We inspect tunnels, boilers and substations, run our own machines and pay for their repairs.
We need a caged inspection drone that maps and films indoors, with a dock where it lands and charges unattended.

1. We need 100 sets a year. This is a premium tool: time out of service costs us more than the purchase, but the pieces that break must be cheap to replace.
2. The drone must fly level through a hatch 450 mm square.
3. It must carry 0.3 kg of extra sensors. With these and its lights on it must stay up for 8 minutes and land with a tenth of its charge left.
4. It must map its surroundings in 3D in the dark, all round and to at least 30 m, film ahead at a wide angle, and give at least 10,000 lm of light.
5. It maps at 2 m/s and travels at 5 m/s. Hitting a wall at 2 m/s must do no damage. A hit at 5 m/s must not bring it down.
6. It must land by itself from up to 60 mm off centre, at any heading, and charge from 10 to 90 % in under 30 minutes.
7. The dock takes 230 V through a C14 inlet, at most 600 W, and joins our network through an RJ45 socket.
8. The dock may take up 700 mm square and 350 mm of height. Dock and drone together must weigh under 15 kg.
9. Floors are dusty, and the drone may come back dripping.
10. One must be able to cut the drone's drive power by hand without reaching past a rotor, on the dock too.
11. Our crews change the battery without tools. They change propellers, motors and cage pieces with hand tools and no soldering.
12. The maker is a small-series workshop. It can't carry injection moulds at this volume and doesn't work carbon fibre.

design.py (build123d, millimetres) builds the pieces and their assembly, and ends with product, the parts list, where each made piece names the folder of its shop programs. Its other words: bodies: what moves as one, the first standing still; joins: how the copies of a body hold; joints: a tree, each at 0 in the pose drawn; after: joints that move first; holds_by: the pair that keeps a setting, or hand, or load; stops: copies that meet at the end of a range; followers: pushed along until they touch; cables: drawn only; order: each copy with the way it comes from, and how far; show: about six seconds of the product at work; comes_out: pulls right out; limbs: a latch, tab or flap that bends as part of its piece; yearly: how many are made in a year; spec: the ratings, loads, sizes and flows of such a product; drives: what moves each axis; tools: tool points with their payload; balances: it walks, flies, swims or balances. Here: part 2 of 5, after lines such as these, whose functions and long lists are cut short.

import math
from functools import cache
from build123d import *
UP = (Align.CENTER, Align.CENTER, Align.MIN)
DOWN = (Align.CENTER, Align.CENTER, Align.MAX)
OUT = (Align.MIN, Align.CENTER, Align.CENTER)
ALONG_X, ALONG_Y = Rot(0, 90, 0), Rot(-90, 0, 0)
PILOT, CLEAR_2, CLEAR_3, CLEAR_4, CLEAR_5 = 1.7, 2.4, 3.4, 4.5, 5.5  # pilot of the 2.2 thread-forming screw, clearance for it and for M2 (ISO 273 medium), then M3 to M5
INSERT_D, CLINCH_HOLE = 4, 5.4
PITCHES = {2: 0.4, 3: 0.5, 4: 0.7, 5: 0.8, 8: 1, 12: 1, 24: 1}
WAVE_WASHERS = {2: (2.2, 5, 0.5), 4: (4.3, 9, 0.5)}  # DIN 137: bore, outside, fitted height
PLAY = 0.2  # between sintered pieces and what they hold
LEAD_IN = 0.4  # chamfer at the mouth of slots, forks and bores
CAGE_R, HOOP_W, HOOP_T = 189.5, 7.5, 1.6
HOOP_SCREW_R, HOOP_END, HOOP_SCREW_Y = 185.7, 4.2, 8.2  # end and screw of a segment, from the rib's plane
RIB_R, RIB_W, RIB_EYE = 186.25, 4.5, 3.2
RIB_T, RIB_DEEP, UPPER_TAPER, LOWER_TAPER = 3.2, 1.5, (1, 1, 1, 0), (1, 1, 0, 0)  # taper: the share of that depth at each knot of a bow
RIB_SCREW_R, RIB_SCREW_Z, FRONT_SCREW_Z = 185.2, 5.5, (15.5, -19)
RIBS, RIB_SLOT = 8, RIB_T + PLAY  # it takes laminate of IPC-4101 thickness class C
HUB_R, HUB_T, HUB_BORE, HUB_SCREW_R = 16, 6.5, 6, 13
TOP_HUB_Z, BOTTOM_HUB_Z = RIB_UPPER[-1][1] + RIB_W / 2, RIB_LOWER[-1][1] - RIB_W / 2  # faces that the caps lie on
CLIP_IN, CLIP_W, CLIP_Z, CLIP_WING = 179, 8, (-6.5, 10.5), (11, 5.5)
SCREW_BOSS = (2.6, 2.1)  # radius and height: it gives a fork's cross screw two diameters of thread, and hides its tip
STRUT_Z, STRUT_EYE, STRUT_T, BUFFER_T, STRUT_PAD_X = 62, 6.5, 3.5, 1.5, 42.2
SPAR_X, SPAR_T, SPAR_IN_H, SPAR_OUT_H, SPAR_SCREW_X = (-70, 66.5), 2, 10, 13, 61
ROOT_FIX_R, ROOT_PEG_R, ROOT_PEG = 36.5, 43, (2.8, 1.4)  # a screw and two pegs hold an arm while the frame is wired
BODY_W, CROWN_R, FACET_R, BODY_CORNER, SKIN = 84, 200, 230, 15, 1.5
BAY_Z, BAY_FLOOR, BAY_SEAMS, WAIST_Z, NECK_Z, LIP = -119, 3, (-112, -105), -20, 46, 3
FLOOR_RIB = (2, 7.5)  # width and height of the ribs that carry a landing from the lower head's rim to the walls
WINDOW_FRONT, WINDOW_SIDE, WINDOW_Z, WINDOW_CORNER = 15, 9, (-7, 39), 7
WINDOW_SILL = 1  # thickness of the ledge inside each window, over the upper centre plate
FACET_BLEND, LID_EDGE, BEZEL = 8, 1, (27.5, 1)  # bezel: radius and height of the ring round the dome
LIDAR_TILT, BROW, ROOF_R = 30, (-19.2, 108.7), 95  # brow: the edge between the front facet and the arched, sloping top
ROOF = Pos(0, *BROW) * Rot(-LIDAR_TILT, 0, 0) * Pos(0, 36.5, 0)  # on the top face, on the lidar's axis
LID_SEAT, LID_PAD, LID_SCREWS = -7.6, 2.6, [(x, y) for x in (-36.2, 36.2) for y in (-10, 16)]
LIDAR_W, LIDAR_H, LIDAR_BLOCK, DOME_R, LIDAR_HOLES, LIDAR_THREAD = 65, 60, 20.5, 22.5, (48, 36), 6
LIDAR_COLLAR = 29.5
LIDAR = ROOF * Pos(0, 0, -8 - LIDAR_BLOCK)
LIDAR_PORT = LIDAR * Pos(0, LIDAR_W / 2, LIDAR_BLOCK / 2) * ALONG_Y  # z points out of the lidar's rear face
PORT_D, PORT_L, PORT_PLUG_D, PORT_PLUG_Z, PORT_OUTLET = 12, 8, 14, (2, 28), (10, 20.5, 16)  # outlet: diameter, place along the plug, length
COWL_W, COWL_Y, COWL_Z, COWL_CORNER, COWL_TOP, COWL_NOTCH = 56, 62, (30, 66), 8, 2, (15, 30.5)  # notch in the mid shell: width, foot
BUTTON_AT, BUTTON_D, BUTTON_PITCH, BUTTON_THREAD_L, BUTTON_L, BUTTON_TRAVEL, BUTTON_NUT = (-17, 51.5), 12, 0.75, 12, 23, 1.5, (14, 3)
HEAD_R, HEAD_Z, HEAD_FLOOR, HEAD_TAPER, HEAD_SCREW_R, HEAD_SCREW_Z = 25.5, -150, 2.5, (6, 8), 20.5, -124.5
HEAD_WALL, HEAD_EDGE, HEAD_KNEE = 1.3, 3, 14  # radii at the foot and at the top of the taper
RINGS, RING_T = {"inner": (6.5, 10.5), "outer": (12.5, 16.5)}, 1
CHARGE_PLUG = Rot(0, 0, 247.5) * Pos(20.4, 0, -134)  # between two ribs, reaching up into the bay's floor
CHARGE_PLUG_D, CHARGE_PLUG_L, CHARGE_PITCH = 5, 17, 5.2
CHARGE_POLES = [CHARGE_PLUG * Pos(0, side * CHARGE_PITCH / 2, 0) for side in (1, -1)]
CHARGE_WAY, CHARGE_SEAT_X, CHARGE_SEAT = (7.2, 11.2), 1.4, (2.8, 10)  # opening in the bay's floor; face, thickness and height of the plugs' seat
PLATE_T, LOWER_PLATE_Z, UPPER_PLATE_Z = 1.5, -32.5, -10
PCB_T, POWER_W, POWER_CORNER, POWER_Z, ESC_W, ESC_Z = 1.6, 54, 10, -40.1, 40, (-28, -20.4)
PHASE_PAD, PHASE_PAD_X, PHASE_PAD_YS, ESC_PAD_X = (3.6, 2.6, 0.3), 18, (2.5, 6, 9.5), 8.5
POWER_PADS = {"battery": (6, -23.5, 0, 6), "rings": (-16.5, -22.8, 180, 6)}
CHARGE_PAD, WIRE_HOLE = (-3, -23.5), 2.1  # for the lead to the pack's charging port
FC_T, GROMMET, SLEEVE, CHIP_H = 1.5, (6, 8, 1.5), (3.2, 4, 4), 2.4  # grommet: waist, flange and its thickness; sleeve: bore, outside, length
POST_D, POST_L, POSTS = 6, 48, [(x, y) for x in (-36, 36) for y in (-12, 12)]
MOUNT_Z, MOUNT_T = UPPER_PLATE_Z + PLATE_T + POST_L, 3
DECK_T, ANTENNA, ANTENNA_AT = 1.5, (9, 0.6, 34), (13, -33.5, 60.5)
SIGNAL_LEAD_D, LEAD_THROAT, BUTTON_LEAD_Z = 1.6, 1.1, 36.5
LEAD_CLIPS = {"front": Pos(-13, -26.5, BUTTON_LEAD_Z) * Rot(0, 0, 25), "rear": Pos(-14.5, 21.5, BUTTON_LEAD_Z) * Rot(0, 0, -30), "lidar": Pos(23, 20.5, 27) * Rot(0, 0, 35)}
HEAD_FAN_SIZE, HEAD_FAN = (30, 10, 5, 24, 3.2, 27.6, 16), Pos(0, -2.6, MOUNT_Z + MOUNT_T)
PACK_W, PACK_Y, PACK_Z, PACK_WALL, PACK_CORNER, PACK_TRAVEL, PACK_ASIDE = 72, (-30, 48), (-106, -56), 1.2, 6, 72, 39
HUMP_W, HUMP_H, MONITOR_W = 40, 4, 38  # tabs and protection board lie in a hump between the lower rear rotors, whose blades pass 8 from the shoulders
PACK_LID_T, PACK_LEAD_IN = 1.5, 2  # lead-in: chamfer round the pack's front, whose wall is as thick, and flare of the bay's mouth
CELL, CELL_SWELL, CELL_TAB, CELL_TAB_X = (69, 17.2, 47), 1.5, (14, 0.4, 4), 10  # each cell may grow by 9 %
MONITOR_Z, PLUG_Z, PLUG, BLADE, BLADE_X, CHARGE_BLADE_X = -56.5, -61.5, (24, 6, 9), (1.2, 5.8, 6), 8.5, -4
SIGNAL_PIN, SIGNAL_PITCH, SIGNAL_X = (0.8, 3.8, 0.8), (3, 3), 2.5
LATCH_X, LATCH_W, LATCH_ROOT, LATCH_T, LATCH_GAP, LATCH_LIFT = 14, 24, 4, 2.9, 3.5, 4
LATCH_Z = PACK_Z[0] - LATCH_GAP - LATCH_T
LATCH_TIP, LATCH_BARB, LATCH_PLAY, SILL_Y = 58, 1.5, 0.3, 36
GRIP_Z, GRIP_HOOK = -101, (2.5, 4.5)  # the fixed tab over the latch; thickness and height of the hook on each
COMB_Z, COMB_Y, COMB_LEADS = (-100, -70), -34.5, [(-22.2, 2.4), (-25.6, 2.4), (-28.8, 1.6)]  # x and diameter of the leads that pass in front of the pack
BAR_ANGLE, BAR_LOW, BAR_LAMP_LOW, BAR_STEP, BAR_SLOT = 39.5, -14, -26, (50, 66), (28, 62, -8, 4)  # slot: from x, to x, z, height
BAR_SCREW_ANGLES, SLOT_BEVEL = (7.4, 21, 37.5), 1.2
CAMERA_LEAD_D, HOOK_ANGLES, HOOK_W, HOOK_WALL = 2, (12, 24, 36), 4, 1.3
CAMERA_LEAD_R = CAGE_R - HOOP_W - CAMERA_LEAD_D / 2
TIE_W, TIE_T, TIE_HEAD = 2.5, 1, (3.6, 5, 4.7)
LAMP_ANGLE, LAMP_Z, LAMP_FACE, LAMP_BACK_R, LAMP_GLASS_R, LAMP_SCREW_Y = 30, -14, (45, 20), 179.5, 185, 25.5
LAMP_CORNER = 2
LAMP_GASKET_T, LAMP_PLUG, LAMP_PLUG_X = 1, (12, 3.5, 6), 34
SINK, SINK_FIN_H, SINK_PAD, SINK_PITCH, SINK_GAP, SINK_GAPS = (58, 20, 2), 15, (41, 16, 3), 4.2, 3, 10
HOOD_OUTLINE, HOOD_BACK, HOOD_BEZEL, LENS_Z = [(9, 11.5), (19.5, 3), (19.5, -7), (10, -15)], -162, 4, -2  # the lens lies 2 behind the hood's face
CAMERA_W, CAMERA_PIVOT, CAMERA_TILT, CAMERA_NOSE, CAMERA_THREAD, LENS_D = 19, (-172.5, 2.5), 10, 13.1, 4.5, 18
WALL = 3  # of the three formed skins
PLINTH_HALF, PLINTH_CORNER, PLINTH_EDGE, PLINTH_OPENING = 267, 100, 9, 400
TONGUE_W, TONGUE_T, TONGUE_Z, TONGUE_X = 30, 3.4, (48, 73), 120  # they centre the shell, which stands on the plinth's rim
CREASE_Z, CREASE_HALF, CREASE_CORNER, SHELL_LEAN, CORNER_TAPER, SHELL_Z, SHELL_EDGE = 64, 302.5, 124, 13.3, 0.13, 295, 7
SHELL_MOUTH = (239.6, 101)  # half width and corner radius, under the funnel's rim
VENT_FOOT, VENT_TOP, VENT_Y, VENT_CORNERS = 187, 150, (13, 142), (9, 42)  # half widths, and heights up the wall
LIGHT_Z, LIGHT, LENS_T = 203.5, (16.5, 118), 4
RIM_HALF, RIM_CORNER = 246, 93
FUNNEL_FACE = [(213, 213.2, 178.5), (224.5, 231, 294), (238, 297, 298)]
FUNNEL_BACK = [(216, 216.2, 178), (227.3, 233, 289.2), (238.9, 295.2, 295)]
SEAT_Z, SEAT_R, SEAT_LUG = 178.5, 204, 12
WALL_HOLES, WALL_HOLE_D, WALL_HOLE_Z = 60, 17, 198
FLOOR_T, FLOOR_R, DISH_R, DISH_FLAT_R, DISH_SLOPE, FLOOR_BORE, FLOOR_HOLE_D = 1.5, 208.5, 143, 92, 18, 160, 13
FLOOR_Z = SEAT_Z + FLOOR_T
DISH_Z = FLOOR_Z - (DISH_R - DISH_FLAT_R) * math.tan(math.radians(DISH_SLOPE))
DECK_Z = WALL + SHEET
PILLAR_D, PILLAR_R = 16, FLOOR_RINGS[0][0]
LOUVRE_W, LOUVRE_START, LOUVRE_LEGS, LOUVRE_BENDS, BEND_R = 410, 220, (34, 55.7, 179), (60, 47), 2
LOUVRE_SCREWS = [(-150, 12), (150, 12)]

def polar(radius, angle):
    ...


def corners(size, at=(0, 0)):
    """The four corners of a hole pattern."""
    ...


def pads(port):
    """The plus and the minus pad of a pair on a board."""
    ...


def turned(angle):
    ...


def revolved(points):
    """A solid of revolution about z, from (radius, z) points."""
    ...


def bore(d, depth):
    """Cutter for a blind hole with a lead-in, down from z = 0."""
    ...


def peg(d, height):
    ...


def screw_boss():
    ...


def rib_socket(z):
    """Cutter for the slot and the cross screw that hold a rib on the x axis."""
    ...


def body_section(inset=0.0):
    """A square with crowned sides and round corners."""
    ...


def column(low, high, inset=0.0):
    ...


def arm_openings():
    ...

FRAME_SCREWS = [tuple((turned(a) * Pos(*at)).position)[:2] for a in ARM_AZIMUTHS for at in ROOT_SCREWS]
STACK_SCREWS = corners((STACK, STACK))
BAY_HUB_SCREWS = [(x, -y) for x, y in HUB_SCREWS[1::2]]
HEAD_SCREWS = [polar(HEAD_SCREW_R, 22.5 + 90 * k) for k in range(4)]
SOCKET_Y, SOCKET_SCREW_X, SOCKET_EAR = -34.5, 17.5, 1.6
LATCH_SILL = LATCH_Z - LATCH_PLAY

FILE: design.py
def make_battery_bay():
    """The lower fuselage: it carries the frame on eight bosses, the battery on four rails and the bottom hub under its ribbed floor."""
    floor, hub_top = BAY_Z + BAY_FLOOR, BOTTOM_HUB_Z + HUB_T
    opening = (PACK_W + 2.5 * PLAY, PACK_Z[1] - PACK_Z[0] + 2 * PLAY)
    with BuildPart() as inside:
        with BuildSketch(Plane.XY.offset(floor)):
            Circle(HEAD_R)
            Circle(HEAD_R - FLOOR_RIB[0], mode=Mode.SUBTRACT)
            with PolarLocations(HUB_R, 8):
                Rectangle(BODY_W / 2, FLOOR_RIB[0], align=(Align.MIN, Align.CENTER))
        extrude(amount=FLOOR_RIB[1])
        with Locations((LATCH_X, LATCH_ROOT - 18, LATCH_Z - LATCH_BARB - 0.5)):
            Box(LATCH_W + 1, BODY_W, 10, align=(Align.CENTER, Align.MIN, Align.MIN), mode=Mode.SUBTRACT)  # the latch's lane
        with Locations(CHARGE_PLUG * Pos(4, -3, floor + 3.5 - CHARGE_PLUG.position.Z)):
            Box(8, 14, 10, align=UP, mode=Mode.SUBTRACT)  # the charging leads cross the ring
        for x, y in FRAME_SCREWS:
            with BuildSketch(Plane.XY.offset(LOWER_PLATE_Z)):
                with Locations((x, y)):
                    Circle(4)
                    Rectangle(12, 4, rotation=math.degrees(math.atan2(y, x)), align=(Align.MIN, Align.CENTER))
            extrude(amount=-9)
        with Locations(*[(side * 38, PACK_Y[0] - 3, z) for side in (1, -1) for z in PACK_Z]):
            Box(12, BODY_W, 6, align=(Align.CENTER, Align.MIN, Align.CENTER))  # rails
        # Two combs stop the pack, and pinch the leads that pass in front of it
        with BuildSketch(*[Plane.XY.offset(z) for z in COMB_Z]):
            with Locations((0, PACK_Y[0])):
                Rectangle(BODY_W, 12, align=(Align.CENTER, Align.MAX))
            for x, d in COMB_LEADS:
                with Locations((x, COMB_Y - d / 2)):
                    Rectangle(d - PLAY, 10, align=(Align.CENTER, Align.MIN), mode=Mode.SUBTRACT)
        extrude(amount=-SKIN)
        with Locations((LATCH_X, SILL_Y, floor)):
            Box(LATCH_W + 6, 10, LATCH_SILL - floor, align=(Align.CENTER, Align.MIN, Align.MIN))  # the sill that the latch hooks behind
        with Locations(*[Pos(side * SOCKET_SCREW_X, SOCKET_Y, PLUG_Z) * ALONG_Y for side in (1, -1)]):
            Cylinder(3, 8, align=DOWN)
        add(column(BAY_Z, WAIST_Z, SKIN / 2), mode=Mode.INTERSECT)
    with BuildPart() as lips:
        add(column(WAIST_Z - LIP, WAIST_Z, SKIN / 2))
        add(column(WAIST_Z, WAIST_Z + LIP, SKIN + PLAY))
        add(column(WAIST_Z - LIP, WAIST_Z + LIP, 2 * SKIN), mode=Mode.SUBTRACT)
        Box(24, 100, 100, mode=Mode.INTERSECT)
    with BuildPart() as bay:
        add(column(BAY_Z, WAIST_Z))
        fillet(bay.edges().group_by(Axis.Z)[0], 2.5)
        add(column(floor, WAIST_Z, SKIN), mode=Mode.SUBTRACT)
        for z in BAY_SEAMS:
            add(column(z - 0.3, z + 0.3, -1) - column(BAY_Z, 0, 0.4), mode=Mode.SUBTRACT)
        add([inside.part, lips.part])
        with Locations((0, 0, hub_top)):
            Cylinder(HUB_R, BAY_Z - hub_top, align=UP)
            with Locations(*HEAD_SCREWS):
                Cylinder(3, BAY_Z - hub_top + BAY_FLOOR + 1, align=UP)
                Cylinder(PILOT / 2, 20, mode=Mode.SUBTRACT)
            with Locations(*BAY_HUB_SCREWS):
                Cylinder(CLEAR_2 / 2, 20, mode=Mode.SUBTRACT)
            Cylinder(HUB_R - 6, 20, mode=Mode.SUBTRACT)
        with BuildSketch(Plane(CHARGE_PLUG)):  # for the charging plugs, and beside them the landing camera's lead
            with Locations((-0.7, 0)):
                RectangleRounded(*CHARGE_WAY, 1)
        extrude(amount=floor + FLOOR_RIB[1] - CHARGE_PLUG.position.Z, mode=Mode.SUBTRACT)
        # The pack's way, with a flared mouth
        stations = ((PACK_Y[0], 0), (BODY_W / 2 - 9, 0), (BODY_W / 2 + 1, PACK_LEAD_IN))
        for y, more in stations:
            with BuildSketch(Plane.XZ.offset(-y)):
                with Locations((0, sum(PACK_Z) / 2)):
                    Rectangle(opening[0] + 2 * more, opening[1] + 2 * more)
        loft(ruled=True, mode=Mode.SUBTRACT)
        for y, more in stations:
            with BuildSketch(Plane.XZ.offset(-y)):
                add(hump_section(-2 * PLAY - more))
        loft(ruled=True, mode=Mode.SUBTRACT)
        with Locations((LATCH_X, BODY_W / 2, LATCH_SILL)):
            Box(LATCH_W + 2 * PACK_LEAD_IN, 12, PACK_Z[0] - LATCH_SILL, align=UP, mode=Mode.SUBTRACT)
        with Locations(*[(*at, LOWER_PLATE_Z) for at in FRAME_SCREWS]):
            add(bore(INSERT_D, 7.5), mode=Mode.SUBTRACT)
        with Locations(*[Pos(side * SOCKET_SCREW_X, SOCKET_Y, PLUG_Z) * ALONG_Y for side in (1, -1)]):
            Cylinder(PILOT / 2, 5.6, align=DOWN, mode=Mode.SUBTRACT)
        add(arm_openings(), mode=Mode.SUBTRACT)
    return bay.part


def make_mid_shell():
    """Its four corner windows let the upper blade tips pass, and the cooling air out."""
    with BuildPart() as windows:
        for plane, edge, mode in ((Plane.XZ, WINDOW_FRONT, Mode.ADD), (Plane.YZ, WINDOW_SIDE, Mode.INTERSECT)):
            with BuildSketch(plane):
                with Locations(*[(side * (edge + 25), sum(WINDOW_Z) / 2) for side in (1, -1)]):
                    RectangleRounded(50, WINDOW_Z[1] - WINDOW_Z[0], WINDOW_CORNER)
            extrude(amount=BODY_W, both=True, mode=mode)
    with BuildPart() as lips:
        add(column(WINDOW_Z[0] - WINDOW_SILL, NECK_Z, SKIN / 2))
        add(column(NECK_Z, NECK_Z + LIP, SKIN + PLAY))
        add(column(WAIST_Z, NECK_Z + LIP, 2 * SKIN), mode=Mode.SUBTRACT)
        Box(100, 40, 200, mode=Mode.SUBTRACT)
    with BuildPart() as shell:
        add(column(WAIST_Z, NECK_Z))
        chamfer(shell.edges().group_by(Axis.Z)[-1], 0.3)
        add(column(WAIST_Z, NECK_Z, SKIN), mode=Mode.SUBTRACT)
        add(lips.part)
        add(windows.part, mode=Mode.SUBTRACT)
        with Locations((0, BODY_W / 2, COWL_NOTCH[1])):
            Box(COWL_NOTCH[0], 10, 30, align=UP, mode=Mode.SUBTRACT)
        add(arm_openings(), mode=Mode.SUBTRACT)
    return shell.part


def under_roof(inset):
    with BuildPart() as solid:
        with Locations(ROOF * Pos(0, 0, -ROOF_R) * ALONG_Y):
            Cylinder(ROOF_R - inset, 400, rotation=(0, 0, 90))
    return solid.part


@cache
def head_body(inset=0.0):
    """The fuselage over the neck: a crowned facet in front, and an arched top that slopes to the rear."""
    with BuildPart() as solid:
        add(column(NECK_Z, 130, inset))
        with Locations(Pos(0, *BROW) * Rot(-LIDAR_TILT, 0, 0) * Pos(0, FACET_R, 0)):
            Cylinder(FACET_R - inset, 300, rotation=(0, 0, 90), mode=Mode.INTERSECT)
        facet = solid.faces().filter_by(GeomType.CYLINDER).filter_by(lambda face: face.normal_at().Z > 0.1)[0]
        fillet(facet.edges().filter_by(lambda edge: edge.center().Z < 129), FACET_BLEND - inset)
        add(under_roof(inset), mode=Mode.INTERSECT)
    return solid.part


def make_head_shell():
    boss_top = LID_SEAT - LID_PAD
    with BuildPart() as bosses:
        with Locations(*[ROOF * Pos(*at, boss_top) for at in LID_SCREWS]):
            Cylinder(2.9, 9, align=DOWN)
        with Locations(*[ROOF * Pos(math.copysign(39, x), y, boss_top) for x, y in LID_SCREWS]):
            Box(5.4, 4, 9, align=DOWN)
        add(head_body(SKIN / 2), mode=Mode.INTERSECT)
    with BuildPart() as cowl:
        for inset, top, mode in ((0, COWL_Z[1], Mode.ADD), (SKIN, COWL_Z[1] - COWL_TOP, Mode.SUBTRACT)):
            with BuildSketch(Plane.XY.offset(COWL_Z[0])):
                with Locations((0, COWL_Y - inset)):
                    RectangleRounded(COWL_W - 2 * inset, 40, COWL_CORNER - inset, align=(Align.CENTER, Align.MAX))
            extrude(amount=top - COWL_Z[0], mode=mode)
            if mode == Mode.ADD:
                fillet(cowl.edges().group_by(Axis.Z)[-1], SKIN)
        add([column(COWL_Z[0], NECK_Z, -1.5 * PLAY), column(NECK_Z, COWL_Z[1], SKIN / 2)], mode=Mode.SUBTRACT)
        with Locations((*BUTTON_AT, COWL_Z[1])):
            Cylinder((BUTTON_D + PLAY) / 2, 3 * COWL_TOP, mode=Mode.SUBTRACT)
        with BuildSketch(Plane.XZ.offset(-COWL_Y)):
            with Locations((0, COWL_Z[1] - 14)):
                with GridLocations(5.5, 0, 7, 1):
                    SlotOverall(18, 3, rotation=90)
        extrude(amount=2 * SKIN, mode=Mode.SUBTRACT)
    with BuildPart() as shell:
        add(head_body())
        with Locations(Pos(0, 0, STRUT_Z) * ALONG_X):
            Cylinder(STRUT_EYE + 0.5, 2 * STRUT_PAD_X)
        add(head_body(SKIN), mode=Mode.SUBTRACT)
        add(bosses.part)
        add(under_roof(SKIN + 0.01), mode=Mode.INTERSECT)
        with Locations(Pos(0, 0, STRUT_Z) * ALONG_X):
            Cylinder(CLEAR_3 / 2, 2 * BODY_W, mode=Mode.SUBTRACT)
        with Locations(*[ROOF * Pos(*at, boss_top) for at in LID_SCREWS]):
            Cylinder(PILOT / 2, 7.8, align=DOWN, mode=Mode.SUBTRACT)
        add(cowl.part)
        with Locations((0, BODY_W / 2, NECK_Z)):
            Box(COWL_W - 2 * SKIN, 12, COWL_Z[1] - COWL_TOP - NECK_Z, align=UP, mode=Mode.SUBTRACT)
    return shell.part


def make_head_lid():
    with BuildPart() as lid:
        add(head_body())
        fillet(lid.faces().sort_by(Axis(ROOF))[-1].edges(), LID_EDGE)
        with Locations(ROOF * Pos(0, 0, BEZEL[1])):
            add(revolved([(0, -8), (BEZEL[0] + 1, -8), (BEZEL[0], -LID_EDGE), (BEZEL[0] - LID_EDGE, 0), (0, 0)]))
        add(under_roof(SKIN), mode=Mode.SUBTRACT)
        with Locations(*[ROOF * Pos(*at, LID_SEAT) for at in LID_SCREWS]):
            Cylinder(2.9, LID_PAD, align=DOWN)
            Cylinder(2.3, 5, align=UP, mode=Mode.SUBTRACT)
            Cylinder(CLEAR_2 / 2, 10, mode=Mode.SUBTRACT)
        with Locations(ROOF):
            Cylinder(DOME_R + 2.3, 20, mode=Mode.SUBTRACT)
    return lid.part


def make_lidar_body():
    with BuildPart() as lidar:
        with BuildSketch():
            RectangleRounded(LIDAR_W, LIDAR_W, 9)
        extrude(amount=LIDAR_BLOCK)
        with Locations(*[turned(90 * k) * Pos(LIDAR_W / 2, y, 4) for k in range(4) for y in range(-20, 21, 5)]):
            Box(4, 2.4, LIDAR_BLOCK, align=UP, mode=Mode.SUBTRACT)  # cooling ribs
        Cylinder(DOME_R + 2, LIDAR_COLLAR, align=UP)
        with Locations(LIDAR.inverse() * LIDAR_PORT * Pos(0, 0, -2)):
            Cylinder(PORT_PLUG_D / 2 + 1, 2 + PORT_PLUG_Z[0], align=UP)
            Cylinder(PORT_D / 2, 2 + PORT_L, align=UP)  # M12 x 1 socket, for power and Ethernet
        with Locations(*corners(LIDAR_HOLES)):
            Cylinder(1.5, LIDAR_THREAD, align=UP, mode=Mode.SUBTRACT)
    return lidar.part


def make_lidar_dome():
    with BuildPart() as dome:
        with BuildSketch(Plane.XZ):
            with BuildLine():
                Polyline((0, LIDAR_H), (0, LIDAR_COLLAR), (DOME_R, LIDAR_COLLAR), (DOME_R, LIDAR_H - DOME_R))
                RadiusArc((0, LIDAR_H), (DOME_R, LIDAR_H - DOME_R), DOME_R)
            make_face()
        revolve(axis=Axis.Z)
    return dome.part


def make_lidar_plug():
    """Angled M12 plug; z runs out from the lidar's face, and its cable leaves toward +y."""
    with BuildPart() as plug:
        with Locations((0, 0, PORT_PLUG_Z[0])):
            Cylinder(PORT_PLUG_D / 2, PORT_PLUG_Z[1] - PORT_PLUG_Z[0], align=UP)
        fillet(plug.edges().sort_by(Axis.Z)[-1], 2)
        with Locations(Pos(0, 0, PORT_OUTLET[1]) * ALONG_Y):
            Cylinder(PORT_OUTLET[0] / 2, PORT_OUTLET[2], align=UP)
        Cylinder(PORT_D / 2, PORT_L + 1, align=UP, mode=Mode.SUBTRACT)
    return plug.part


def make_button_body():
    """12 mm panel button; its head seats on z = 0."""
    with BuildPart() as body:
        Cylinder(7, 1.5, align=UP)
        chamfer(body.edges().sort_by(Axis.Z)[-1], 0.8)
        Cylinder(BUTTON_D / 2, BUTTON_THREAD_L, align=DOWN)
        Cylinder(BUTTON_D / 2 - 1, BUTTON_L - 5, align=DOWN)
        with Locations((2.5, 0), (-2.5, 0)):
            Box(0.5, 2.2, BUTTON_L, align=DOWN)  # tabs
        with Locations((0, 0, -1.1 - BUTTON_TRAVEL)):
            Cylinder(4.6, 9, align=UP, mode=Mode.SUBTRACT)
    return body.part


def make_button_cap():
    with BuildPart() as cap:
        with Locations((0, 0, -1)):
            Cylinder(4.5, 2.8, align=UP)
        fillet(cap.edges().sort_by(Axis.Z)[-1], 0.25)
    return cap.part


def make_button_nut():
    return hexagon_nut(BUTTON_D, *BUTTON_NUT)


TOWER_X = BODY_W / 2 - SKIN - PLAY
HEAD_FAN_SCREWS = corners((HEAD_FAN_SIZE[3], HEAD_FAN_SIZE[3]))[::3]


def lead_clip(height):
    """It hangs from above, and pinches a lead that runs along y. The lead's soft jacket is pushed up through its throat."""
    r, out, half = (SIGNAL_LEAD_D - PLAY) / 2, SIGNAL_LEAD_D / 2 + HOOK_WALL, LEAD_THROAT / 2
    with BuildPart() as clip:
        with BuildSketch(Plane.XZ):
            with Locations((0, -out)):
                Rectangle(2 * out, out + height, align=(Align.CENTER, Align.MIN))
            Circle(r, mode=Mode.SUBTRACT)
            Polygon((-half, 0), (-half, -r), (-half - LEAD_IN, -out), (half + LEAD_IN, -out), (half, -r), (half, 0), align=None, mode=Mode.SUBTRACT)
        extrude(amount=HOOK_W / 2, both=True)
    return clip.part


def make_lidar_mount():
    """A sloping shelf on the four posts, with a tower on each side that takes the strut's screw. A deck under it shuts the neck:
    its fan draws air from the cowl past the lidar's ribs and base, and blows it on the computer's heat sink."""
    with BuildPart() as mount:
        front, rear = ((LIDAR * Pos(0, y, 0)).position for y in (-24, 24))
        for side in (1, -1):
            with BuildSketch(Plane.YZ.offset(side * (LIDAR_W / 2 - 1))):
                Polygon((-16, MOUNT_Z), (16, MOUNT_Z), (rear.Y, rear.Z), (front.Y, front.Z), align=None)
            extrude(amount=1, both=True)
            with Locations((side * 35.2, 0, MOUNT_Z)):
                Box(8, 32, MOUNT_T, align=UP)
            with BuildSketch(Plane.YZ.offset(side * (LIDAR_W / 2 + 0.4))) as tower:
                with Locations((0, MOUNT_Z)):
                    Rectangle(9, STRUT_Z + 4.5 - MOUNT_Z, align=(Align.CENTER, Align.MIN))
                fillet(tower.vertices().group_by(Axis.Y)[-1], 4)
            extrude(amount=side * (TOWER_X - LIDAR_W / 2 - 0.4))
        with BuildSketch(Plane(LIDAR)):
            Rectangle(LIDAR_W - 1, 47)
            RectangleRounded(38, 38, 6, mode=Mode.SUBTRACT)
            with Locations(*corners(LIDAR_HOLES)):
                Circle(CLEAR_3 / 2, mode=Mode.SUBTRACT)
        extrude(amount=-MOUNT_T)
        deck = MOUNT_Z + MOUNT_T
        add(column(deck - DECK_T, deck, 2 * SKIN + 1.5 * PLAY))
        add([place * lead_clip(deck - place.position.Z) for place in LEAD_CLIPS.values()])
        with Locations(HEAD_FAN):
            with Locations(*HEAD_FAN_SCREWS):
                Cylinder(SCREW_BOSS[0], 7, align=DOWN)
                Cylinder(PILOT / 2, 7, align=DOWN, mode=Mode.SUBTRACT)
            Cylinder(HEAD_FAN_SIZE[5] / 2, DECK_T, align=DOWN, mode=Mode.SUBTRACT)
        with Locations(*[LIDAR * Pos(*at, -MOUNT_T) for at in corners(LIDAR_HOLES)]):
            Cylinder(3.5, 45, align=DOWN, mode=Mode.SUBTRACT)  # for the driver
        x, y, z = ANTENNA_AT
        with Locations((x, y, deck), (-x, y, deck)):
            Box(ANTENNA[0] + 1, SKIN, z + ANTENNA[2] / 2 - deck, align=(Align.CENTER, Align.MIN, Align.MIN))
            Box(3, 8, DECK_T, align=(Align.CENTER, Align.MAX, Align.MAX), mode=Mode.SUBTRACT)  # for the antenna's lead
        with Locations(*[(*at, MOUNT_Z) for at in POSTS]):
            Cylinder(1.6, 3 * MOUNT_T, mode=Mode.SUBTRACT)
        with Locations(*[turned(a) * Pos(TOWER_X, 0, STRUT_Z) * ALONG_X for a in (0, 180)]):
            add(bore(INSERT_D, 5.5), mode=Mode.SUBTRACT)
    return mount.part


def centre_plate(with_posts):
    with BuildPart() as plate:
        with BuildSketch():
            add(body_section(SKIN + 0.5))
            with Locations((0, BODY_W / 2), (0, -BODY_W / 2)):
                RectangleRounded(27, 36, 4, mode=Mode.SUBTRACT)  # looms pass here
            with Locations((27, 0), (-27, 0)):
                RectangleRounded(12 if with_posts else 15, 14 if with_posts else 22, 4, mode=Mode.SUBTRACT)
            Circle(14, mode=Mode.SUBTRACT)
            with Locations(*FRAME_SCREWS, *STACK_SCREWS, *(POSTS if with_posts else [])):
                Circle(1.6, mode=Mode.SUBTRACT)
            with PolarLocations(ROOT_PEG_R, 4, 45):
                Circle((ROOT_PEG[0] + PLAY) / 2, mode=Mode.SUBTRACT)
            if not with_posts:
                with PolarLocations(ROOT_FIX_R, 4, 45):
                    Circle(CLEAR_2 / 2, mode=Mode.SUBTRACT)
        extrude(amount=PLATE_T)
    return plate.part


def make_lower_centre_plate():
    return centre_plate(False)


def make_upper_centre_plate():
    return centre_plate(True)


def tapped_post(diameter, length, thread, depth):
    with BuildPart() as post:
        Cylinder(diameter / 2, length, align=UP)
        chamfer(post.edges().filter_by(GeomType.CIRCLE), 0.3)
        with Locations((0, 0, 0), (0, 0, length)):
            Cylinder(thread / 2, 2 * depth, mode=Mode.SUBTRACT)
            Cylinder((thread - PITCHES[thread]) / 2, 2 * (depth + 3 * PITCHES[thread]), mode=Mode.SUBTRACT)
    return post.part


POST_THREAD, PILLAR_THREAD = (3, 8), (5, 15)


def make_mast_post():
    return tapped_post(POST_D, POST_L, *POST_THREAD)


LANDING_LENS_D = 7

def make_lower_head():
    """The dark head under the fuselage: it seats in the dock, and holds the charging rings and the landing camera."""
    foot_r, knee = HEAD_R - HEAD_TAPER[0], HEAD_Z + HEAD_TAPER[1]
    with BuildPart() as head:
        with BuildSketch(Plane.XZ) as profile:
            Polygon((0, HEAD_Z), (foot_r, HEAD_Z), (HEAD_R, knee), (HEAD_R, BAY_Z), (0, BAY_Z), align=None)
            fillet(profile.vertices().group_by(Axis.Y)[1], HEAD_KNEE)
            fillet(profile.vertices().group_by(Axis.Y)[0].sort_by(Axis.X)[-1], HEAD_EDGE)
        revolve(axis=Axis.Z)
        with BuildSketch(Plane.XZ) as room:
            Polygon((0, HEAD_Z + HEAD_FLOOR), (foot_r - 0.5, HEAD_Z + HEAD_FLOOR), (HEAD_R - HEAD_WALL, knee + 0.5), (HEAD_R - HEAD_WALL, BAY_Z), (0, BAY_Z), align=None)
            fillet(room.vertices().group_by(Axis.Y)[1], HEAD_KNEE - HEAD_WALL)
        revolve(axis=Axis.Z, mode=Mode.SUBTRACT)
        with Locations(*[(*at, knee) for at in HEAD_SCREWS]):
            Cylinder(3.4, BOTTOM_HUB_Z + HUB_T - knee, align=UP)
        for x, y in HEAD_SCREWS:
            with Locations((x * 0.94, y * 0.94, HEAD_Z + 1.5)):
                Cone(2.4, 4.3, knee - HEAD_Z - 1.5, align=UP)
        with Locations(*[(*at, HEAD_SCREW_Z) for at in HEAD_SCREWS]):
            Cylinder(CLEAR_2 / 2, 12, mode=Mode.SUBTRACT)
            Cylinder(2.3, 30, align=DOWN, mode=Mode.SUBTRACT)
        with Locations(CHARGE_PLUG * Pos(CHARGE_SEAT_X, 0, 0)):
            Box(CHARGE_SEAT[0], CHARGE_WAY[1], CHARGE_SEAT[1], align=(Align.MIN, Align.CENTER, Align.MIN))
        with Locations(*CHARGE_POLES):  # the charging plugs' lower halves are bonded in these grooves
            Cylinder((CHARGE_PLUG_D + PLAY / 2) / 2, CHARGE_SEAT[1], align=UP, mode=Mode.SUBTRACT)
        with Locations((0, 0, BOTTOM_HUB_Z - 1.3)):
            with PolarLocations(HEAD_R, RIBS):
                Box(8, RIB_T + 2 * PLAY, 20, align=UP, mode=Mode.SUBTRACT)
        with BuildSketch(Plane.XY.offset(HEAD_Z)):
            for inner, outer in reversed(RINGS.values()):
                Circle(outer + 0.1)
                Circle(inner - 0.1, mode=Mode.SUBTRACT)
        extrude(amount=RING_T, mode=Mode.SUBTRACT)
        with Locations((0, 0, HEAD_Z)):
            Cylinder(LANDING_LENS_D / 2 + 0.15, 10, mode=Mode.SUBTRACT)
            with Locations(*RING_LEADS):
                Cylinder(1.5, 8, mode=Mode.SUBTRACT)
    return head.part


RING_LEADS = [polar(sum(RINGS["inner"]) / 2, 200), polar(sum(RINGS["outer"]) / 2, 260)]


def charging_ring(inner, outer):
    with BuildPart() as ring:
        Cylinder(outer, RING_T, align=UP)
        Cylinder(inner, RING_T, align=UP, mode=Mode.SUBTRACT)
    return ring.part


def make_inner_charging_ring():
    return charging_ring(*RINGS["inner"])


def make_outer_charging_ring():
    return charging_ring(*RINGS["outer"])


def make_landing_camera():
    with BuildPart() as camera:
        Box(12, 12, 5, align=UP)
        Cylinder(LANDING_LENS_D / 2, HEAD_FLOOR - 0.5, align=DOWN)
        with Locations((0, -2, 5)):
            Box(7, 4.5, 3, align=UP)  # socket
    return camera.part


def plug_pair(size):
    """A keyed plug in its socket."""
    with BuildPart() as pair:
        Box(*size, align=UP)
        chamfer(pair.edges().filter_by(Axis.Z).group_by(Axis.Y)[0], 1)
    return pair.part


def make_charge_plug():
    """A 3.5 mm bullet plug in its socket, under shrink sleeves."""
    return peg(CHARGE_PLUG_D, CHARGE_PLUG_L)


def make_lamp_plug():
    return plug_pair(LAMP_PLUG[::-1])


def make_cable_tie():
    """Drawn tight round the spar, the lamp's plug on its +x side and the camera's lead on the other; the tail is cut off."""
    spar, plug = SPAR_T / 2, SPAR_T / 2 + LAMP_PLUG[1]
    side = [(spar, SPAR_OUT_H / 2), (-spar, SPAR_OUT_H / 2), (-spar - CAMERA_LEAD_D, CAMERA_LEAD_D / 2)]
    bundle = [(plug, LAMP_PLUG[2] / 2), *side, *[(x, -y) for x, y in side[::-1]], (plug, -LAMP_PLUG[2] / 2)]
    with BuildPart() as tie:
        with BuildSketch():
            Polygon(*bundle, align=None)
            offset(amount=TIE_T)
            Polygon(*bundle, align=None, mode=Mode.SUBTRACT)
        extrude(amount=TIE_W / 2, both=True)
        with Locations((plug, 0, 0)):
            Box(*TIE_HEAD, align=OUT)
    return tie.part


# ================================================================ boards


def board(width, length, corner, holes, hole_d=3.2, thick=PCB_T):
    with BuildPart() as part:
        with BuildSketch():
            RectangleRounded(width, length, corner)
            with Locations(*holes):
                Circle(hole_d / 2, mode=Mode.SUBTRACT)
        extrude(amount=thick)
    return part.part


def module(bare, parts, thick=PCB_T):
    """A bought board with its larger parts, each as x, y, width, length, height."""
    with BuildPart() as unit:
        add(bare)
        for x, y, width, length, height in parts:
            with Locations((x, y, thick)):
                Box(width, length, height, align=UP)
    return unit.part


def make_power_board():
    with BuildPart() as part:
        add(board(POWER_W, POWER_W, POWER_CORNER, STACK_SCREWS))
        with Locations(*pads(POWER_PADS["battery"]), *pads(POWER_PADS["rings"]), CHARGE_PAD):
            Cylinder(WIRE_HOLE / 2, 3 * PCB_T, mode=Mode.SUBTRACT)
    return part.part


def make_speed_controller():
    """Battery pads and shunt in front, signal socket behind, and on each side the solder pads of two motors."""
    switches = [(x, y, 5, 3.3, 1) for x in (-7, 0, 7) for y in (-10.5, -6, 6, 10.5)]
    phases = [(*at, *PHASE_PAD) for y in PHASE_PAD_YS for at in corners((2 * PHASE_PAD_X, 2 * y))]
    return module(board(ESC_W, ESC_W, 4.5, STACK_SCREWS), [*switches, *phases, (0, 0, 4, 4, 1), (0, -16.5, 6.3, 3.2, 1), (0, 17.5, 10, 4.5, 2.9)])


def make_flight_controller():
    sockets = [(0, 15.5, 21, 4.5, 4.2), (0, -15.5, 16, 4.5, 4.2)]
    return module(board(39, 39, 4, STACK_SCREWS, GROMMET[0], FC_T), [(0, 0, 12, 12, 1.4), (9.5, 3, 3, 3, 1), *sockets], FC_T)


def make_radio():
    return module(board(40, 44, 4, STACK_SCREWS), [(0, 0, 21, 28, 3), (0, 19, 10, 4.5, 4), (0, -19, 10, 4.5, 4), (-17.5, 4, 4.5, 6, 4), (10.5, -20, 3, 4, 3), (-10.5, -20, 3, 4, 3)])


def make_computer():
    sockets = [(23, 0, 6, 16, 4.3), (-23, 0, 6, 16, 4.3), (0, 25, 16, 5, 4.3), (0, -25, 16, 5, 4.3)]
    return module(board(54, 56, 8, STACK_SCREWS), [(0, 0, 22, 36, CHIP_H), *sockets])


def make_computer_heat_sink():
    with BuildPart() as sink:
        Box(23, 40, 15, align=UP)
        with Locations((0, 0, 2)):
            with GridLocations(3.15, 0, 7, 1):
                Box(2.2, 40, 15, align=UP, mode=Mode.SUBTRACT)
    return sink.part


def make_antenna():
    with BuildPart() as antenna:
        Box(*ANTENNA, align=(Align.CENTER, Align.MAX, Align.CENTER))
    return antenna.part


# ================================================================ battery


CELL_PITCH = CELL[1] + CELL_SWELL
CELL_YS = [PACK_Y[0] + PACK_LEAD_IN + (k + 0.5) * CELL_PITCH for k in range(4)]
PLUG_FACE = PACK_Y[0] - PLUG[1]


def hump_section(inset=0.0):
    """Seen from behind; its flanks slope at 45 degrees to the pack's shoulders."""
    half, top = HUMP_W / 2 - inset * math.tan(math.radians(22.5)), PACK_Z[1] + HUMP_H - inset
    with BuildSketch() as section:
        Polygon((-half - 2 * HUMP_H, top - 2 * HUMP_H), (half + 2 * HUMP_H, top - 2 * HUMP_H), (half, top), (-half, top), align=None)
    return section.sketch


@cache
def under_lid():
    with BuildPart() as solid:
        with BuildSketch(Plane.XZ):
            add(hump_section(PACK_LID_T))
            with Locations((0, PACK_Z[1] - PACK_LID_T)):
                Rectangle(BODY_W, BODY_W, align=(Align.CENTER, Align.MAX))
        extrude(amount=BODY_W, both=True)
    return solid.part


@cache
def pack_body():
    with BuildPart() as solid:
        with BuildSketch(Plane.XZ.offset(-PACK_Y[0])):
            add(hump_section())
            with Locations((0, sum(PACK_Z) / 2)):
                Rectangle(PACK_W, PACK_Z[1] - PACK_Z[0])
        extrude(amount=PACK_Y[0] - PACK_Y[1])
        fillet(solid.edges().filter_by(Axis.Z).group_by(Axis.Y)[-1], PACK_CORNER)
        chamfer(solid.faces().sort_by(Axis.Y)[0].edges(), PACK_LEAD_IN)
    return solid.part


def pack_room(inset=0.0):
    front, rear = PACK_Y[0] + PACK_LEAD_IN + inset, PACK_Y[1] - PACK_WALL - inset
    with BuildSketch() as room:
        with Locations((0, front)):
            Rectangle(PACK_W - 2 * (PACK_WALL + inset), rear - front, align=(Align.CENTER, Align.MIN))
        fillet(room.vertices().group_by(Axis.Y)[-1], PACK_CORNER - PACK_WALL - inset)
    return room.sketch


def make_battery_case():
    """A sprung tongue under the case hooks behind the bay's sill. Finger and thumb pinch it toward the fixed tab, and pull by the two hooks."""
    catch, top, low = SILL_Y - LATCH_PLAY, LATCH_Z + LATCH_T, LATCH_Z - LATCH_BARB
    floor, hook = PACK_Z[0] + PACK_WALL, LATCH_TIP - GRIP_HOOK[0]
    with BuildPart() as case:
        add(pack_body())
        add(under_lid(), mode=Mode.INTERSECT)
        extrude(Pos(0, 0, floor) * pack_room(), amount=PACK_Z[1] + HUMP_H - floor, mode=Mode.SUBTRACT)
        # Frames part the cells' edges, and carry the protection board
        with BuildSketch(*[Plane.XZ.offset(-y - CELL_PITCH / 2) for y in CELL_YS[:-1]]):
            with Locations((0, floor)):
                Rectangle(MONITOR_W, MONITOR_Z - floor, align=(Align.CENTER, Align.MIN))
                Rectangle(PACK_W - PACK_WALL, CELL[2], align=(Align.CENTER, Align.MIN))
                Rectangle(CELL[0] - 6, CELL[2] - 3, align=(Align.CENTER, Align.MIN), mode=Mode.SUBTRACT)
        extrude(amount=PACK_WALL / 2, both=True)
        with BuildSketch(Plane.YZ.offset(LATCH_X)):
            barb = [(catch - 5, LATCH_Z), (catch - 1.2, low), (catch, low), (catch, LATCH_Z)]
            finger = [(hook, LATCH_Z), (hook, LATCH_Z - GRIP_HOOK[1]), (LATCH_TIP, LATCH_Z - GRIP_HOOK[1])]
            Polygon((LATCH_ROOT - 16, PACK_Z[0]), (LATCH_ROOT - 4, LATCH_Z), *barb, *finger, (LATCH_TIP, top), (LATCH_ROOT, top), (LATCH_ROOT, PACK_Z[0]), align=None)
            with Locations((LATCH_TIP, GRIP_Z)):
                Rectangle(LATCH_TIP - PACK_Y[1], LATCH_T, align=(Align.MAX, Align.MIN))
                Rectangle(GRIP_HOOK[0], LATCH_T + GRIP_HOOK[1], align=(Align.MAX, Align.MIN))
        extrude(amount=LATCH_W / 2, both=True)
        with Locations((0, PACK_Y[0], PLUG_Z - PLUG[2] / 2 - PLAY)):
            Box(PLUG[0] + 2 * PLAY, 2 * PACK_LEAD_IN, 20, align=UP, mode=Mode.SUBTRACT)
        with BuildSketch(Plane.XZ.offset(-PACK_Y[1])):
            with Locations((0, MONITOR_Z - 8)):
                with GridLocations(6, 0, 7, 1):
                    SlotOverall(10, 1.5, rotation=90)  # vents
        extrude(amount=PACK_WALL, mode=Mode.SUBTRACT)
    return case.part


def make_battery_lid():
    """The hump places it sideways, and a lip at each end lengthways."""
    front, rear = PACK_Y[0] + PACK_LEAD_IN + PLAY + PACK_WALL / 2, PACK_Y[1] - PLAY - 1.5 * PACK_WALL
    with BuildPart() as lid:
        add(pack_body())
        add(under_lid(), mode=Mode.SUBTRACT)
        with Locations(*[(0, y, PACK_Z[1] + HUMP_H - PACK_LID_T) for y in (front, rear)]):
            Box(MONITOR_W, PACK_WALL, 1, align=DOWN)
    return lid.part


def make_cell():
    """It stands on edge, with its tabs up."""
    with BuildPart() as cell:
        Box(*CELL, align=UP)
        fillet(cell.edges().filter_by(Axis.Z), 4)
        with Locations((CELL_TAB_X, 0, CELL[2]), (-CELL_TAB_X, 0, CELL[2])):
            Box(*CELL_TAB, align=UP)
    return cell.part


def contacts(play=0.0):
    """Two power blades, the charging blade, and four shorter pins that make last and break first: two for the enable loop, two for data."""
    signals = corners(SIGNAL_PITCH, (SIGNAL_X, 0))
    with BuildPart() as blades:
        for places, size in (([(BLADE_X, 0), (-BLADE_X, 0), (CHARGE_BLADE_X, 0)], BLADE), (signals, SIGNAL_PIN)):
            with Locations(*[(x, PLUG_FACE - PLAY, PLUG_Z + z) for x, z in places]):
                Box(*[v + play for v in size], align=(Align.CENTER, Align.MIN, Align.CENTER))
    return blades.part


def make_pack_monitor():
    """Protection and balancing board. It is lowered over the tabs, which are soldered from above; its contacts lie sunk in a block that fills the case's notch."""
    with BuildPart() as monitor:
        with BuildSketch(Plane.XY.offset(MONITOR_Z)):
            add(pack_room(PLAY))
            Rectangle(MONITOR_W, 2 * BODY_W, mode=Mode.INTERSECT)
        extrude(amount=PCB_T)
        with Locations(*[(side * CELL_TAB_X, y, MONITOR_Z) for side in (1, -1) for y in CELL_YS]):
            Box(CELL_TAB[0] + 0.4, CELL_TAB[1] + 0.1, 3 * PCB_T, mode=Mode.SUBTRACT)
        with Locations((0, PLUG_FACE, PLUG_Z)):
            Box(*PLUG, align=(Align.CENTER, Align.MIN, Align.CENTER))
        chamfer(monitor.faces().sort_by(Axis.Y)[0].edges(), 2 * LEAD_IN)
        with Locations((0, PACK_Y[0], PLUG_Z - PLUG[2] / 2)):
            Box(PLUG[0], PACK_LEAD_IN + PLAY + 0.1, MONITOR_Z + PCB_T - PLUG_Z + PLUG[2] / 2, align=(Align.CENTER, Align.MIN, Align.MIN))
        add(contacts(0.1), mode=Mode.SUBTRACT)
    return monitor.part


SOCKET_TOP = PLUG_Z + PLUG[2] / 2 + 2


def make_battery_socket():
    """The drone's side: blades in a shroud."""
    with BuildPart() as socket:
        with Locations((0, SOCKET_Y + SOCKET_EAR, PLUG_Z)):
            Box(PLUG[0] + 4, 6.8, 2 * (SOCKET_TOP - PLUG_Z), align=(Align.CENTER, Align.MAX, Align.CENTER))
        with BuildSketch(Plane.XZ.offset(-SOCKET_Y)):
            with Locations((0, PLUG_Z)):
                SlotCenterToCenter(2 * SOCKET_SCREW_X, 6)
            with Locations((SOCKET_SCREW_X, PLUG_Z), (-SOCKET_SCREW_X, PLUG_Z)):
                Circle(CLEAR_2 / 2, mode=Mode.SUBTRACT)
        extrude(amount=-SOCKET_EAR)
        with Locations((0, PLUG_FACE - PLAY, PLUG_Z)):
            Box(PLUG[0] + 2 * PLAY, PLUG[1], PLUG[2] + 2 * PLAY, align=(Align.CENTER, Align.MIN, Align.CENTER), mode=Mode.SUBTRACT)
        add(contacts())
    return socket.part


# ================================================================ front bar, lamps, camera

LAMPS = [turned(-90 + side * LAMP_ANGLE) * Pos(LAMP_BACK_R, 0, LAMP_Z) * Rot(0, 90, 0) * turned(90) for side in (1, -1)]  # z points out, x along the bar
CAMERA = Pos(0, *CAMERA_PIVOT)
CAMERA_ROOM = 11.4  # from the optical axis to the hood's roof and floor, which stop the tilt
CAMERA_SEAT_X = 15.5  # for the screws that clamp the tilt, on their wave washers


def lamp_pane(more, height):
    with BuildPart() as pane:
        with BuildSketch():
            RectangleRounded(LAMP_FACE[0] + 2 * more, LAMP_FACE[1] + 2 * more, LAMP_CORNER + more)
        extrude(amount=height)
    return pane.part


def lead_hook():
    """It pinches a lead that runs along y. Its mouth faces +x, where the hoop then shuts it."""
    r, out = CAMERA_LEAD_D / 2, CAMERA_LEAD_D / 2 + HOOK_WALL
    with BuildPart() as hook:
        with BuildSketch(Plane.XZ) as side:
            Polygon((-out, -out), (r + 1, -out), (r + 1, -r + 0.1), (-r, -r + 0.1), (-r, r - 0.1), (r - PLAY, r - 0.1), (r - PLAY, out), (-out, out), align=None)
            fillet(side.vertices().group_by(Axis.X)[0], HOOK_WALL)
        extrude(amount=HOOK_W / 2, both=True)
    return hook.part


def make_front_bar():
    """The band under the front of the waist, with the camera's hood in its middle and a lamp housing at each end."""
    outline = [*HOOD_OUTLINE[::-1], *[(-x, z) for x, z in HOOD_OUTLINE]]
    with BuildPart() as hood:
        with BuildSketch(Plane.XZ.offset(-HOOD_BACK)) as face:
            Polygon(*outline, align=None)
            fillet(face.vertices(), 1.5)
        extrude(amount=CAGE_R + HOOD_BACK)
        chamfer(hood.faces().sort_by(Axis.Y)[-1].edges(), 1.2)
        for z in FRONT_SCREW_Z:
            with BuildSketch(Plane.YZ):
                with Locations((-RIB_SCREW_R + 0.7, z - math.copysign(1.4, z))):
                    RectangleRounded(9.6, 9.6, 2.5)
            extrude(amount=CLIP_W / 2, both=True)
            with Locations(turned(-90) * Pos(RIB_SCREW_R, 0, z) * ALONG_Y):
                add(screw_boss())
    with BuildPart() as bar:
        with BuildSketch(Plane.XZ):
            with Locations((CAGE_R - HOOP_W / 2, -HOOP_T / 2)):
                Rectangle(HOOP_W, -BAR_LAMP_LOW - HOOP_T / 2, align=(Align.CENTER, Align.MAX))
        revolve(axis=Axis.Z)
        with BuildSketch():
            Polygon((0, 0), polar(2 * CAGE_R, -90 - BAR_ANGLE), polar(2 * CAGE_R, -90 + BAR_ANGLE), align=None)
        extrude(amount=40, both=True, mode=Mode.INTERSECT)
        with BuildSketch(Plane.XZ):
            Polygon((-BAR_STEP[1], BAR_LAMP_LOW - 0.1), (BAR_STEP[1], BAR_LAMP_LOW - 0.1), (BAR_STEP[0], BAR_LOW), (-BAR_STEP[0], BAR_LOW), align=None)
            with Locations(*[(side * (BAR_SLOT[0] + BAR_SLOT[1]) / 2, BAR_SLOT[2]) for side in (1, -1)]):
                RectangleRounded(BAR_SLOT[1] - BAR_SLOT[0], BAR_SLOT[3], 1)
        extrude(amount=2 * CAGE_R, mode=Mode.SUBTRACT)
        start, end = (math.degrees(math.asin(x / CAGE_R)) for x in (BAR_SLOT[0] - SLOT_BEVEL, BAR_SLOT[1] + SLOT_BEVEL))
        with BuildSketch(*[Plane.XZ.rotated((0, 0, a - 90)) for a in (start, -end)]):
            with Locations((CAGE_R, BAR_SLOT[2])):
                Trapezoid(BAR_SLOT[3] + 4 * SLOT_BEVEL, 2 * SLOT_BEVEL, 45, rotation=90)  # the slots' bevelled edges
        revolve(axis=Axis.Z, revolution_arc=end - start, mode=Mode.SUBTRACT)
        add(hood.part)
        for depth, size in ((-0.1, 0.88), (HOOD_BEZEL, 0.66)):
            with BuildSketch(Plane.XZ.offset(CAGE_R - depth)):
                Polygon(*[(x * size, LENS_Z + (z - LENS_Z) * 0.86) for x, z in outline], align=None)
        loft(ruled=True, mode=Mode.SUBTRACT)  # the sunk bezel
        for lamp in LAMPS:
            with Locations(lamp):
                Box(SINK[0], 24, 2.6, align=UP)
                Box(SINK[0] + 1, 24.5, 10, align=DOWN, mode=Mode.SUBTRACT)
                add(lamp_pane(-1, 15), mode=Mode.SUBTRACT)
                with Locations((0, 0, LAMP_GLASS_R - LAMP_BACK_R)):
                    add(lamp_pane(PLAY, 10), mode=Mode.SUBTRACT)
                with Locations((LAMP_SCREW_Y, 0), (-LAMP_SCREW_Y, 0)):
                    add(bore(INSERT_D, 6), rotation=(180, 0, 0), mode=Mode.SUBTRACT)
                with Locations((0, LAMP_FACE[1] / 2, 0), (0, -LAMP_FACE[1] / 2, 0)):
                    Box(3.2, 6, 6.4, mode=Mode.SUBTRACT)  # for the lamp's lead
        with Locations(*[turned(a - 90) * Pos(CAMERA_LEAD_R, 0, 0) for a in HOOK_ANGLES]):
            add(lead_hook())
        with Locations(*[(*polar(HOOP_SCREW_R, -90 + side * a), 0) for side in (1, -1) for a in BAR_SCREW_ANGLES]):
            Cylinder(PILOT / 2, 14, mode=Mode.SUBTRACT)
        with Locations((0, -CAGE_R + 6, LENS_Z)):
            Box(CAMERA_W + 1.5 * PLAY, 40, 2 * CAMERA_ROOM, align=(Align.CENTER, Align.MIN, Align.CENTER), mode=Mode.SUBTRACT)
        with BuildSketch(Plane.XZ.offset(CAGE_R - 7)):
            with Locations((0, LENS_Z)):
                SlotOverall(2 * CAMERA_ROOM - 0.2, CAMERA_W - 0.2, rotation=90)
        extrude(amount=8, mode=Mode.SUBTRACT)
        with Locations(CAMERA * ALONG_X):
            Cylinder(1.1, 50, mode=Mode.SUBTRACT)
            with Locations((0, 0, CAMERA_SEAT_X + 4), (0, 0, -CAMERA_SEAT_X - 4)):
                Cylinder(WAVE_WASHERS[2][1] / 2 + PLAY, 8, mode=Mode.SUBTRACT)
        for z, align in zip(FRONT_SCREW_Z, (UP, DOWN)):
            with BuildPart(mode=Mode.PRIVATE) as socket:
                add(rib_socket(z))
                with Locations((RIB_SCREW_R, 0, z - math.copysign(RIB_EYE + PLAY, z))):
                    Box(40, 40, 40, align=align, mode=Mode.INTERSECT)
            add(turned(-90) * socket.part, mode=Mode.SUBTRACT)
    return bar.part


SINK_SLOTS = [(k - (SINK_GAPS - 1) / 2) * SINK_PITCH for k in range(SINK_GAPS)]
SINK_FINNED = SINK_GAPS * SINK_PITCH + SINK_PITCH - SINK_GAP


def make_lamp_heat_sink():
    """Its seating face lies on z = 0; the pad reaches into the housing, and the fins reach in between two rotors, whose draught cools them."""
    with BuildPart() as sink:
        Box(*SINK, align=DOWN)
        Box(*SINK_PAD, align=UP)
        with Locations((0, 0, -SINK[2])):
            Box(SINK_FINNED, SINK[1], SINK_FIN_H, align=DOWN)
            with Locations(*[(x, 0) for x in SINK_SLOTS]):
                Box(SINK_GAP, SINK[1], SINK_FIN_H, align=DOWN, mode=Mode.SUBTRACT)
        with Locations((LAMP_SCREW_Y, 0), (-LAMP_SCREW_Y, 0)):
            Cylinder(CLEAR_3 / 2, 20, mode=Mode.SUBTRACT)
    return sink.part


def make_lamp_gasket():
    """It keeps the sink's heat from the front bar."""
    with BuildPart() as gasket:
        with BuildSketch():
            RectangleRounded(*SINK[:2], 1)
            Rectangle(SINK_PAD[0] + 2 * PLAY, SINK_PAD[1] + 2 * PLAY, mode=Mode.SUBTRACT)
            with Locations((LAMP_SCREW_Y, 0), (-LAMP_SCREW_Y, 0)):
                Circle(CLEAR_3 / 2, mode=Mode.SUBTRACT)
        extrude(amount=LAMP_GASKET_T)
    return gasket.part


def make_lamp_led():
    with BuildPart() as led:
        Box(40, 16, 1, align=UP)
        Box(35, 13, 1.8, align=UP)
    return led.part


def make_lamp_glass():
    return lamp_pane(0, 1.2)


def make_camera():
    """19 mm FPV camera; its origin is the middle of its two M2 side holes."""
    axis = LENS_Z - CAMERA_PIVOT[1]
    with BuildPart() as camera:
        with Locations((0, 2.5, axis)):
            Box(CAMERA_W, 16, CAMERA_W)
        fillet(camera.edges().filter_by(Axis.Y), 1.5)
        with Locations((0, 10.5, axis)):
            Box(8, 4, 3)  # socket
        with Locations(Pos(0, -CAMERA_NOSE, axis) * Rot(90, 0, 0)):
            add(revolved([(0, -8), (6, -8), (6, -4.6), (LENS_D / 2, -3.6), (LENS_D / 2, -0.6), (LENS_D / 2 - 0.8, 0), (0, 0)]))
        with Locations(*[turned(a) * Pos(CAMERA_W / 2, 0, 0) * ALONG_X for a in (0, 180)]):
            Cylinder(1, CAMERA_THREAD, align=DOWN, mode=Mode.SUBTRACT)
    return camera.part


def make_camera_lens():
    with BuildPart() as lens:
        with BuildSketch(Plane.XZ):
            with BuildLine():
                Polyline((0, 1.8), (0, 0), (7, 0))
                TangentArc((0, 1.8), (7, 0), tangent=(1, 0))
            make_face()
        revolve(axis=Axis.Z)
    return lens.part


# ================================================================ dock skins

SHELL_SLOPE, PLINTH_SLOPE = math.tan(math.radians(SHELL_LEAN)), (CREASE_HALF - PLINTH_HALF) / CREASE_Z
CORNER_LEAN = math.degrees(math.atan(math.sqrt(2) * SHELL_SLOPE - (math.sqrt(2) - 1) * CORNER_TAPER))


def shell_size(z):
    """Half width and corner radius of the shell's outside."""
    return CREASE_HALF - (z - CREASE_Z) * SHELL_SLOPE, CREASE_CORNER - (z - CREASE_Z) * CORNER_TAPER


def corner_reach(half, corner):
    return half * math.sqrt(2) - corner * (math.sqrt(2) - 1)


VENT = Pos(0, -CREASE_HALF, CREASE_Z) * Rot(90 - SHELL_LEAN, 0, 0)  # on the front wall: y runs up it, z points out
CORNER_LIGHT = Pos(0, -corner_reach(*shell_size(LIGHT_Z)), LIGHT_Z) * Rot(90 - CORNER_LEAN, 0, 0)  # the same on a corner, once that is turned to the front


def rounded_squares(rows, ruled):
    """A loft through rows of height, half width and corner radius."""
    with BuildPart() as solid:
        for z, half, corner in rows:
            with BuildSketch(Plane.XY.offset(z)):
                RectangleRounded(2 * half, 2 * half, corner)
        loft(ruled=ruled)
    return solid.part


@cache
def shell_body(inset=0.0, low=CREASE_Z):
    step = inset / math.cos(math.radians(SHELL_LEAN))
    with BuildPart() as solid:
        add(rounded_squares([(z, *[v - step for v in shell_size(z)]) for z in (low, SHELL_Z - inset)], True))
        fillet(solid.edges().group_by(Axis.Z)[-1], SHELL_EDGE - inset)
    return solid.part


def vent_outline():
    with BuildSketch() as outline:
        Polygon((-VENT_FOOT, VENT_Y[0]), (VENT_FOOT, VENT_Y[0]), (VENT_TOP, VENT_Y[1]), (-VENT_TOP, VENT_Y[1]), align=None)
        fillet(outline.vertices().group_by(Axis.Y)[0], VENT_CORNERS[0])
        fillet(outline.vertices().group_by(Axis.Y)[-1], VENT_CORNERS[1])
    return outline.sketch


def rounded(width, length, corner):
    with BuildSketch() as outline:
        RectangleRounded(width, length, corner)
    return outline.sketch


def light_outline(play=0.0):
    return rounded(LIGHT[0] - 2 * play, LIGHT[1] - 2 * play, 5 - play)


def shell_mouth():
    return rounded(2 * SHELL_MOUTH[0], 2 * SHELL_MOUTH[0], SHELL_MOUTH[1])


def make_dock_shell():
    with BuildPart() as shell:
        add(shell_body())
        add(shell_body(WALL, CREASE_Z - 10), mode=Mode.SUBTRACT)
        extrude(Pos(0, 0, SHELL_Z) * shell_mouth(), amount=WALL + 2, both=True, mode=Mode.SUBTRACT)
        for k in range(4):
            extrude(turned(90 * k) * VENT * vent_outline(), amount=2 * WALL, both=True, mode=Mode.SUBTRACT)
            extrude(turned(90 * k + 45) * CORNER_LIGHT * light_outline(), amount=2 * WALL, both=True, mode=Mode.SUBTRACT)
    return shell.part


@cache
def plinth_body(inset=0.0, high=CREASE_Z):
    step = inset * math.hypot(1, PLINTH_SLOPE)
    rows = [(z, PLINTH_HALF + z * PLINTH_SLOPE - step, PLINTH_CORNER + z * (CREASE_CORNER - PLINTH_CORNER) / CREASE_Z - step) for z in (inset, high)]
    with BuildPart() as solid:
        add(rounded_squares(rows, True))
        fillet(solid.edges().group_by(Axis.Z)[0], PLINTH_EDGE - inset)
    return solid.part


LOUVRE = Pos(0, LOUVRE_START, DECK_Z)  # the rear one; the others are turned from it
BASE_SCREWS = [tuple((turned(90 * k) * LOUVRE * Pos(*at)).position)[:2] for k in range(4) for at in LOUVRE_SCREWS]


def plinth_opening():
    return rounded(PLINTH_OPENING, PLINTH_OPENING, 60)


def make_plinth():
    with BuildPart() as plinth:
        add(plinth_body(high=CREASE_Z - PLAY))  # trimming leaves 0.1 on each rim, and the two then meet
        add(plinth_body(WALL, CREASE_Z + 10), mode=Mode.SUBTRACT)
        extrude(plinth_opening(), amount=2 * WALL, both=True, mode=Mode.SUBTRACT)
        with Locations(*BASE_SCREWS):
            Cylinder(CLEAR_4 / 2, 4 * WALL, mode=Mode.SUBTRACT)
    return plinth.part


def make_tongue():
    """Bonded inside the plinth's rim; its top leans in with the shell, and leads it down."""
    knee = CREASE_HALF - WALL * math.hypot(1, PLINTH_SLOPE)
    back = [(knee - (CREASE_Z - TONGUE_Z[0]) * PLINTH_SLOPE, TONGUE_Z[0]), (knee, CREASE_Z), (knee - (TONGUE_Z[1] - CREASE_Z) * SHELL_SLOPE, TONGUE_Z[1])]
    with BuildPart() as tongue:
        with BuildSketch(Plane.YZ):
            Polygon(*back, *[(y - TONGUE_T, z) for y, z in back[::-1]], align=None)
        extrude(amount=TONGUE_W / 2, both=True)
    return tongue.part


def funnel_rows(curve):
    """The funnel flows from a circle at its seat to a rounded square at its rim."""
    rows = []
    for s in (k / 8 for k in range(9)):
        half, reach, z = ((1 - s) ** 2 * a + 2 * s * (1 - s) * b + s * s * c for a, b, c in zip(*curve))
        rows.append((z, half, (half * math.sqrt(2) - reach) / (math.sqrt(2) - 1)))
    return rows


@cache
def funnel_room():
    return rounded_squares(funnel_rows(FUNNEL_FACE), False)


PILLARS = [polar(PILLAR_R, 45 + 90 * k) for k in range(4)]
WALL_HOLE_AT = [turned(360 / WALL_HOLES * (k + 0.5)) * Pos(215.6, 0, WALL_HOLE_Z) * Rot(0, -82, 0) for k in range(WALL_HOLES)]  # z points into the bowl


def seat_opening():
    """What is cut from the funnel's bottom: it leaves a ledge for the floor, and a lug on each pillar."""
    with BuildSketch() as opening:
        Circle(SEAT_R)
        with PolarLocations(PILLAR_R + 10, 4, 45):
            SlotCenterToCenter(20, 2 * SEAT_LUG, mode=Mode.SUBTRACT)
        fillet(opening.vertices().filter_by(lambda v: math.hypot(v.X, v.Y) > SEAT_R - 0.1 and abs(v.Y) > 1), 5)
    return opening.sketch


def rim_outline():
    return rounded(2 * RIM_HALF, 2 * RIM_HALF, RIM_CORNER)


def make_funnel():
    with BuildPart() as funnel:
        back = funnel_rows(FUNNEL_BACK)
        add(rounded_squares(back, False))
        extrude(Pos(0, 0, SHELL_Z) * rim_outline(), amount=WALL)
        with BuildPart(mode=Mode.PRIVATE) as seat:
            extrude(Pos(0, 0, back[0][0]) * rounded(2 * back[0][1], 2 * back[0][1], back[0][2]), amount=SEAT_Z - WALL - back[0][0])
            fillet(seat.edges().group_by(Axis.Z)[0], 2.4)
        add(seat.part)
        add(funnel_room(), mode=Mode.SUBTRACT)
        extrude(Pos(0, 0, SEAT_Z) * seat_opening(), amount=2 * WALL, both=True, mode=Mode.SUBTRACT)
        with Locations(*[(*at, SEAT_Z) for at in PILLARS]):
            Cylinder(CLEAR_5 / 2, 4 * WALL, mode=Mode.SUBTRACT)
        with Locations(*WALL_HOLE_AT):
            Cylinder(WALL_HOLE_D / 2, 14, mode=Mode.SUBTRACT)
    return funnel.part

FLOOR_FACE = [(0, DISH_Z), (DISH_FLAT_R, DISH_Z), (DISH_R, FLOOR_Z), (FLOOR_R, FLOOR_Z)]
FLOOR_UNDER = [(r + FLOOR_T * math.tan(math.radians(DISH_SLOPE / 2)) * (0 < r < FLOOR_R), z - FLOOR_T) for r, z in FLOOR_FACE]
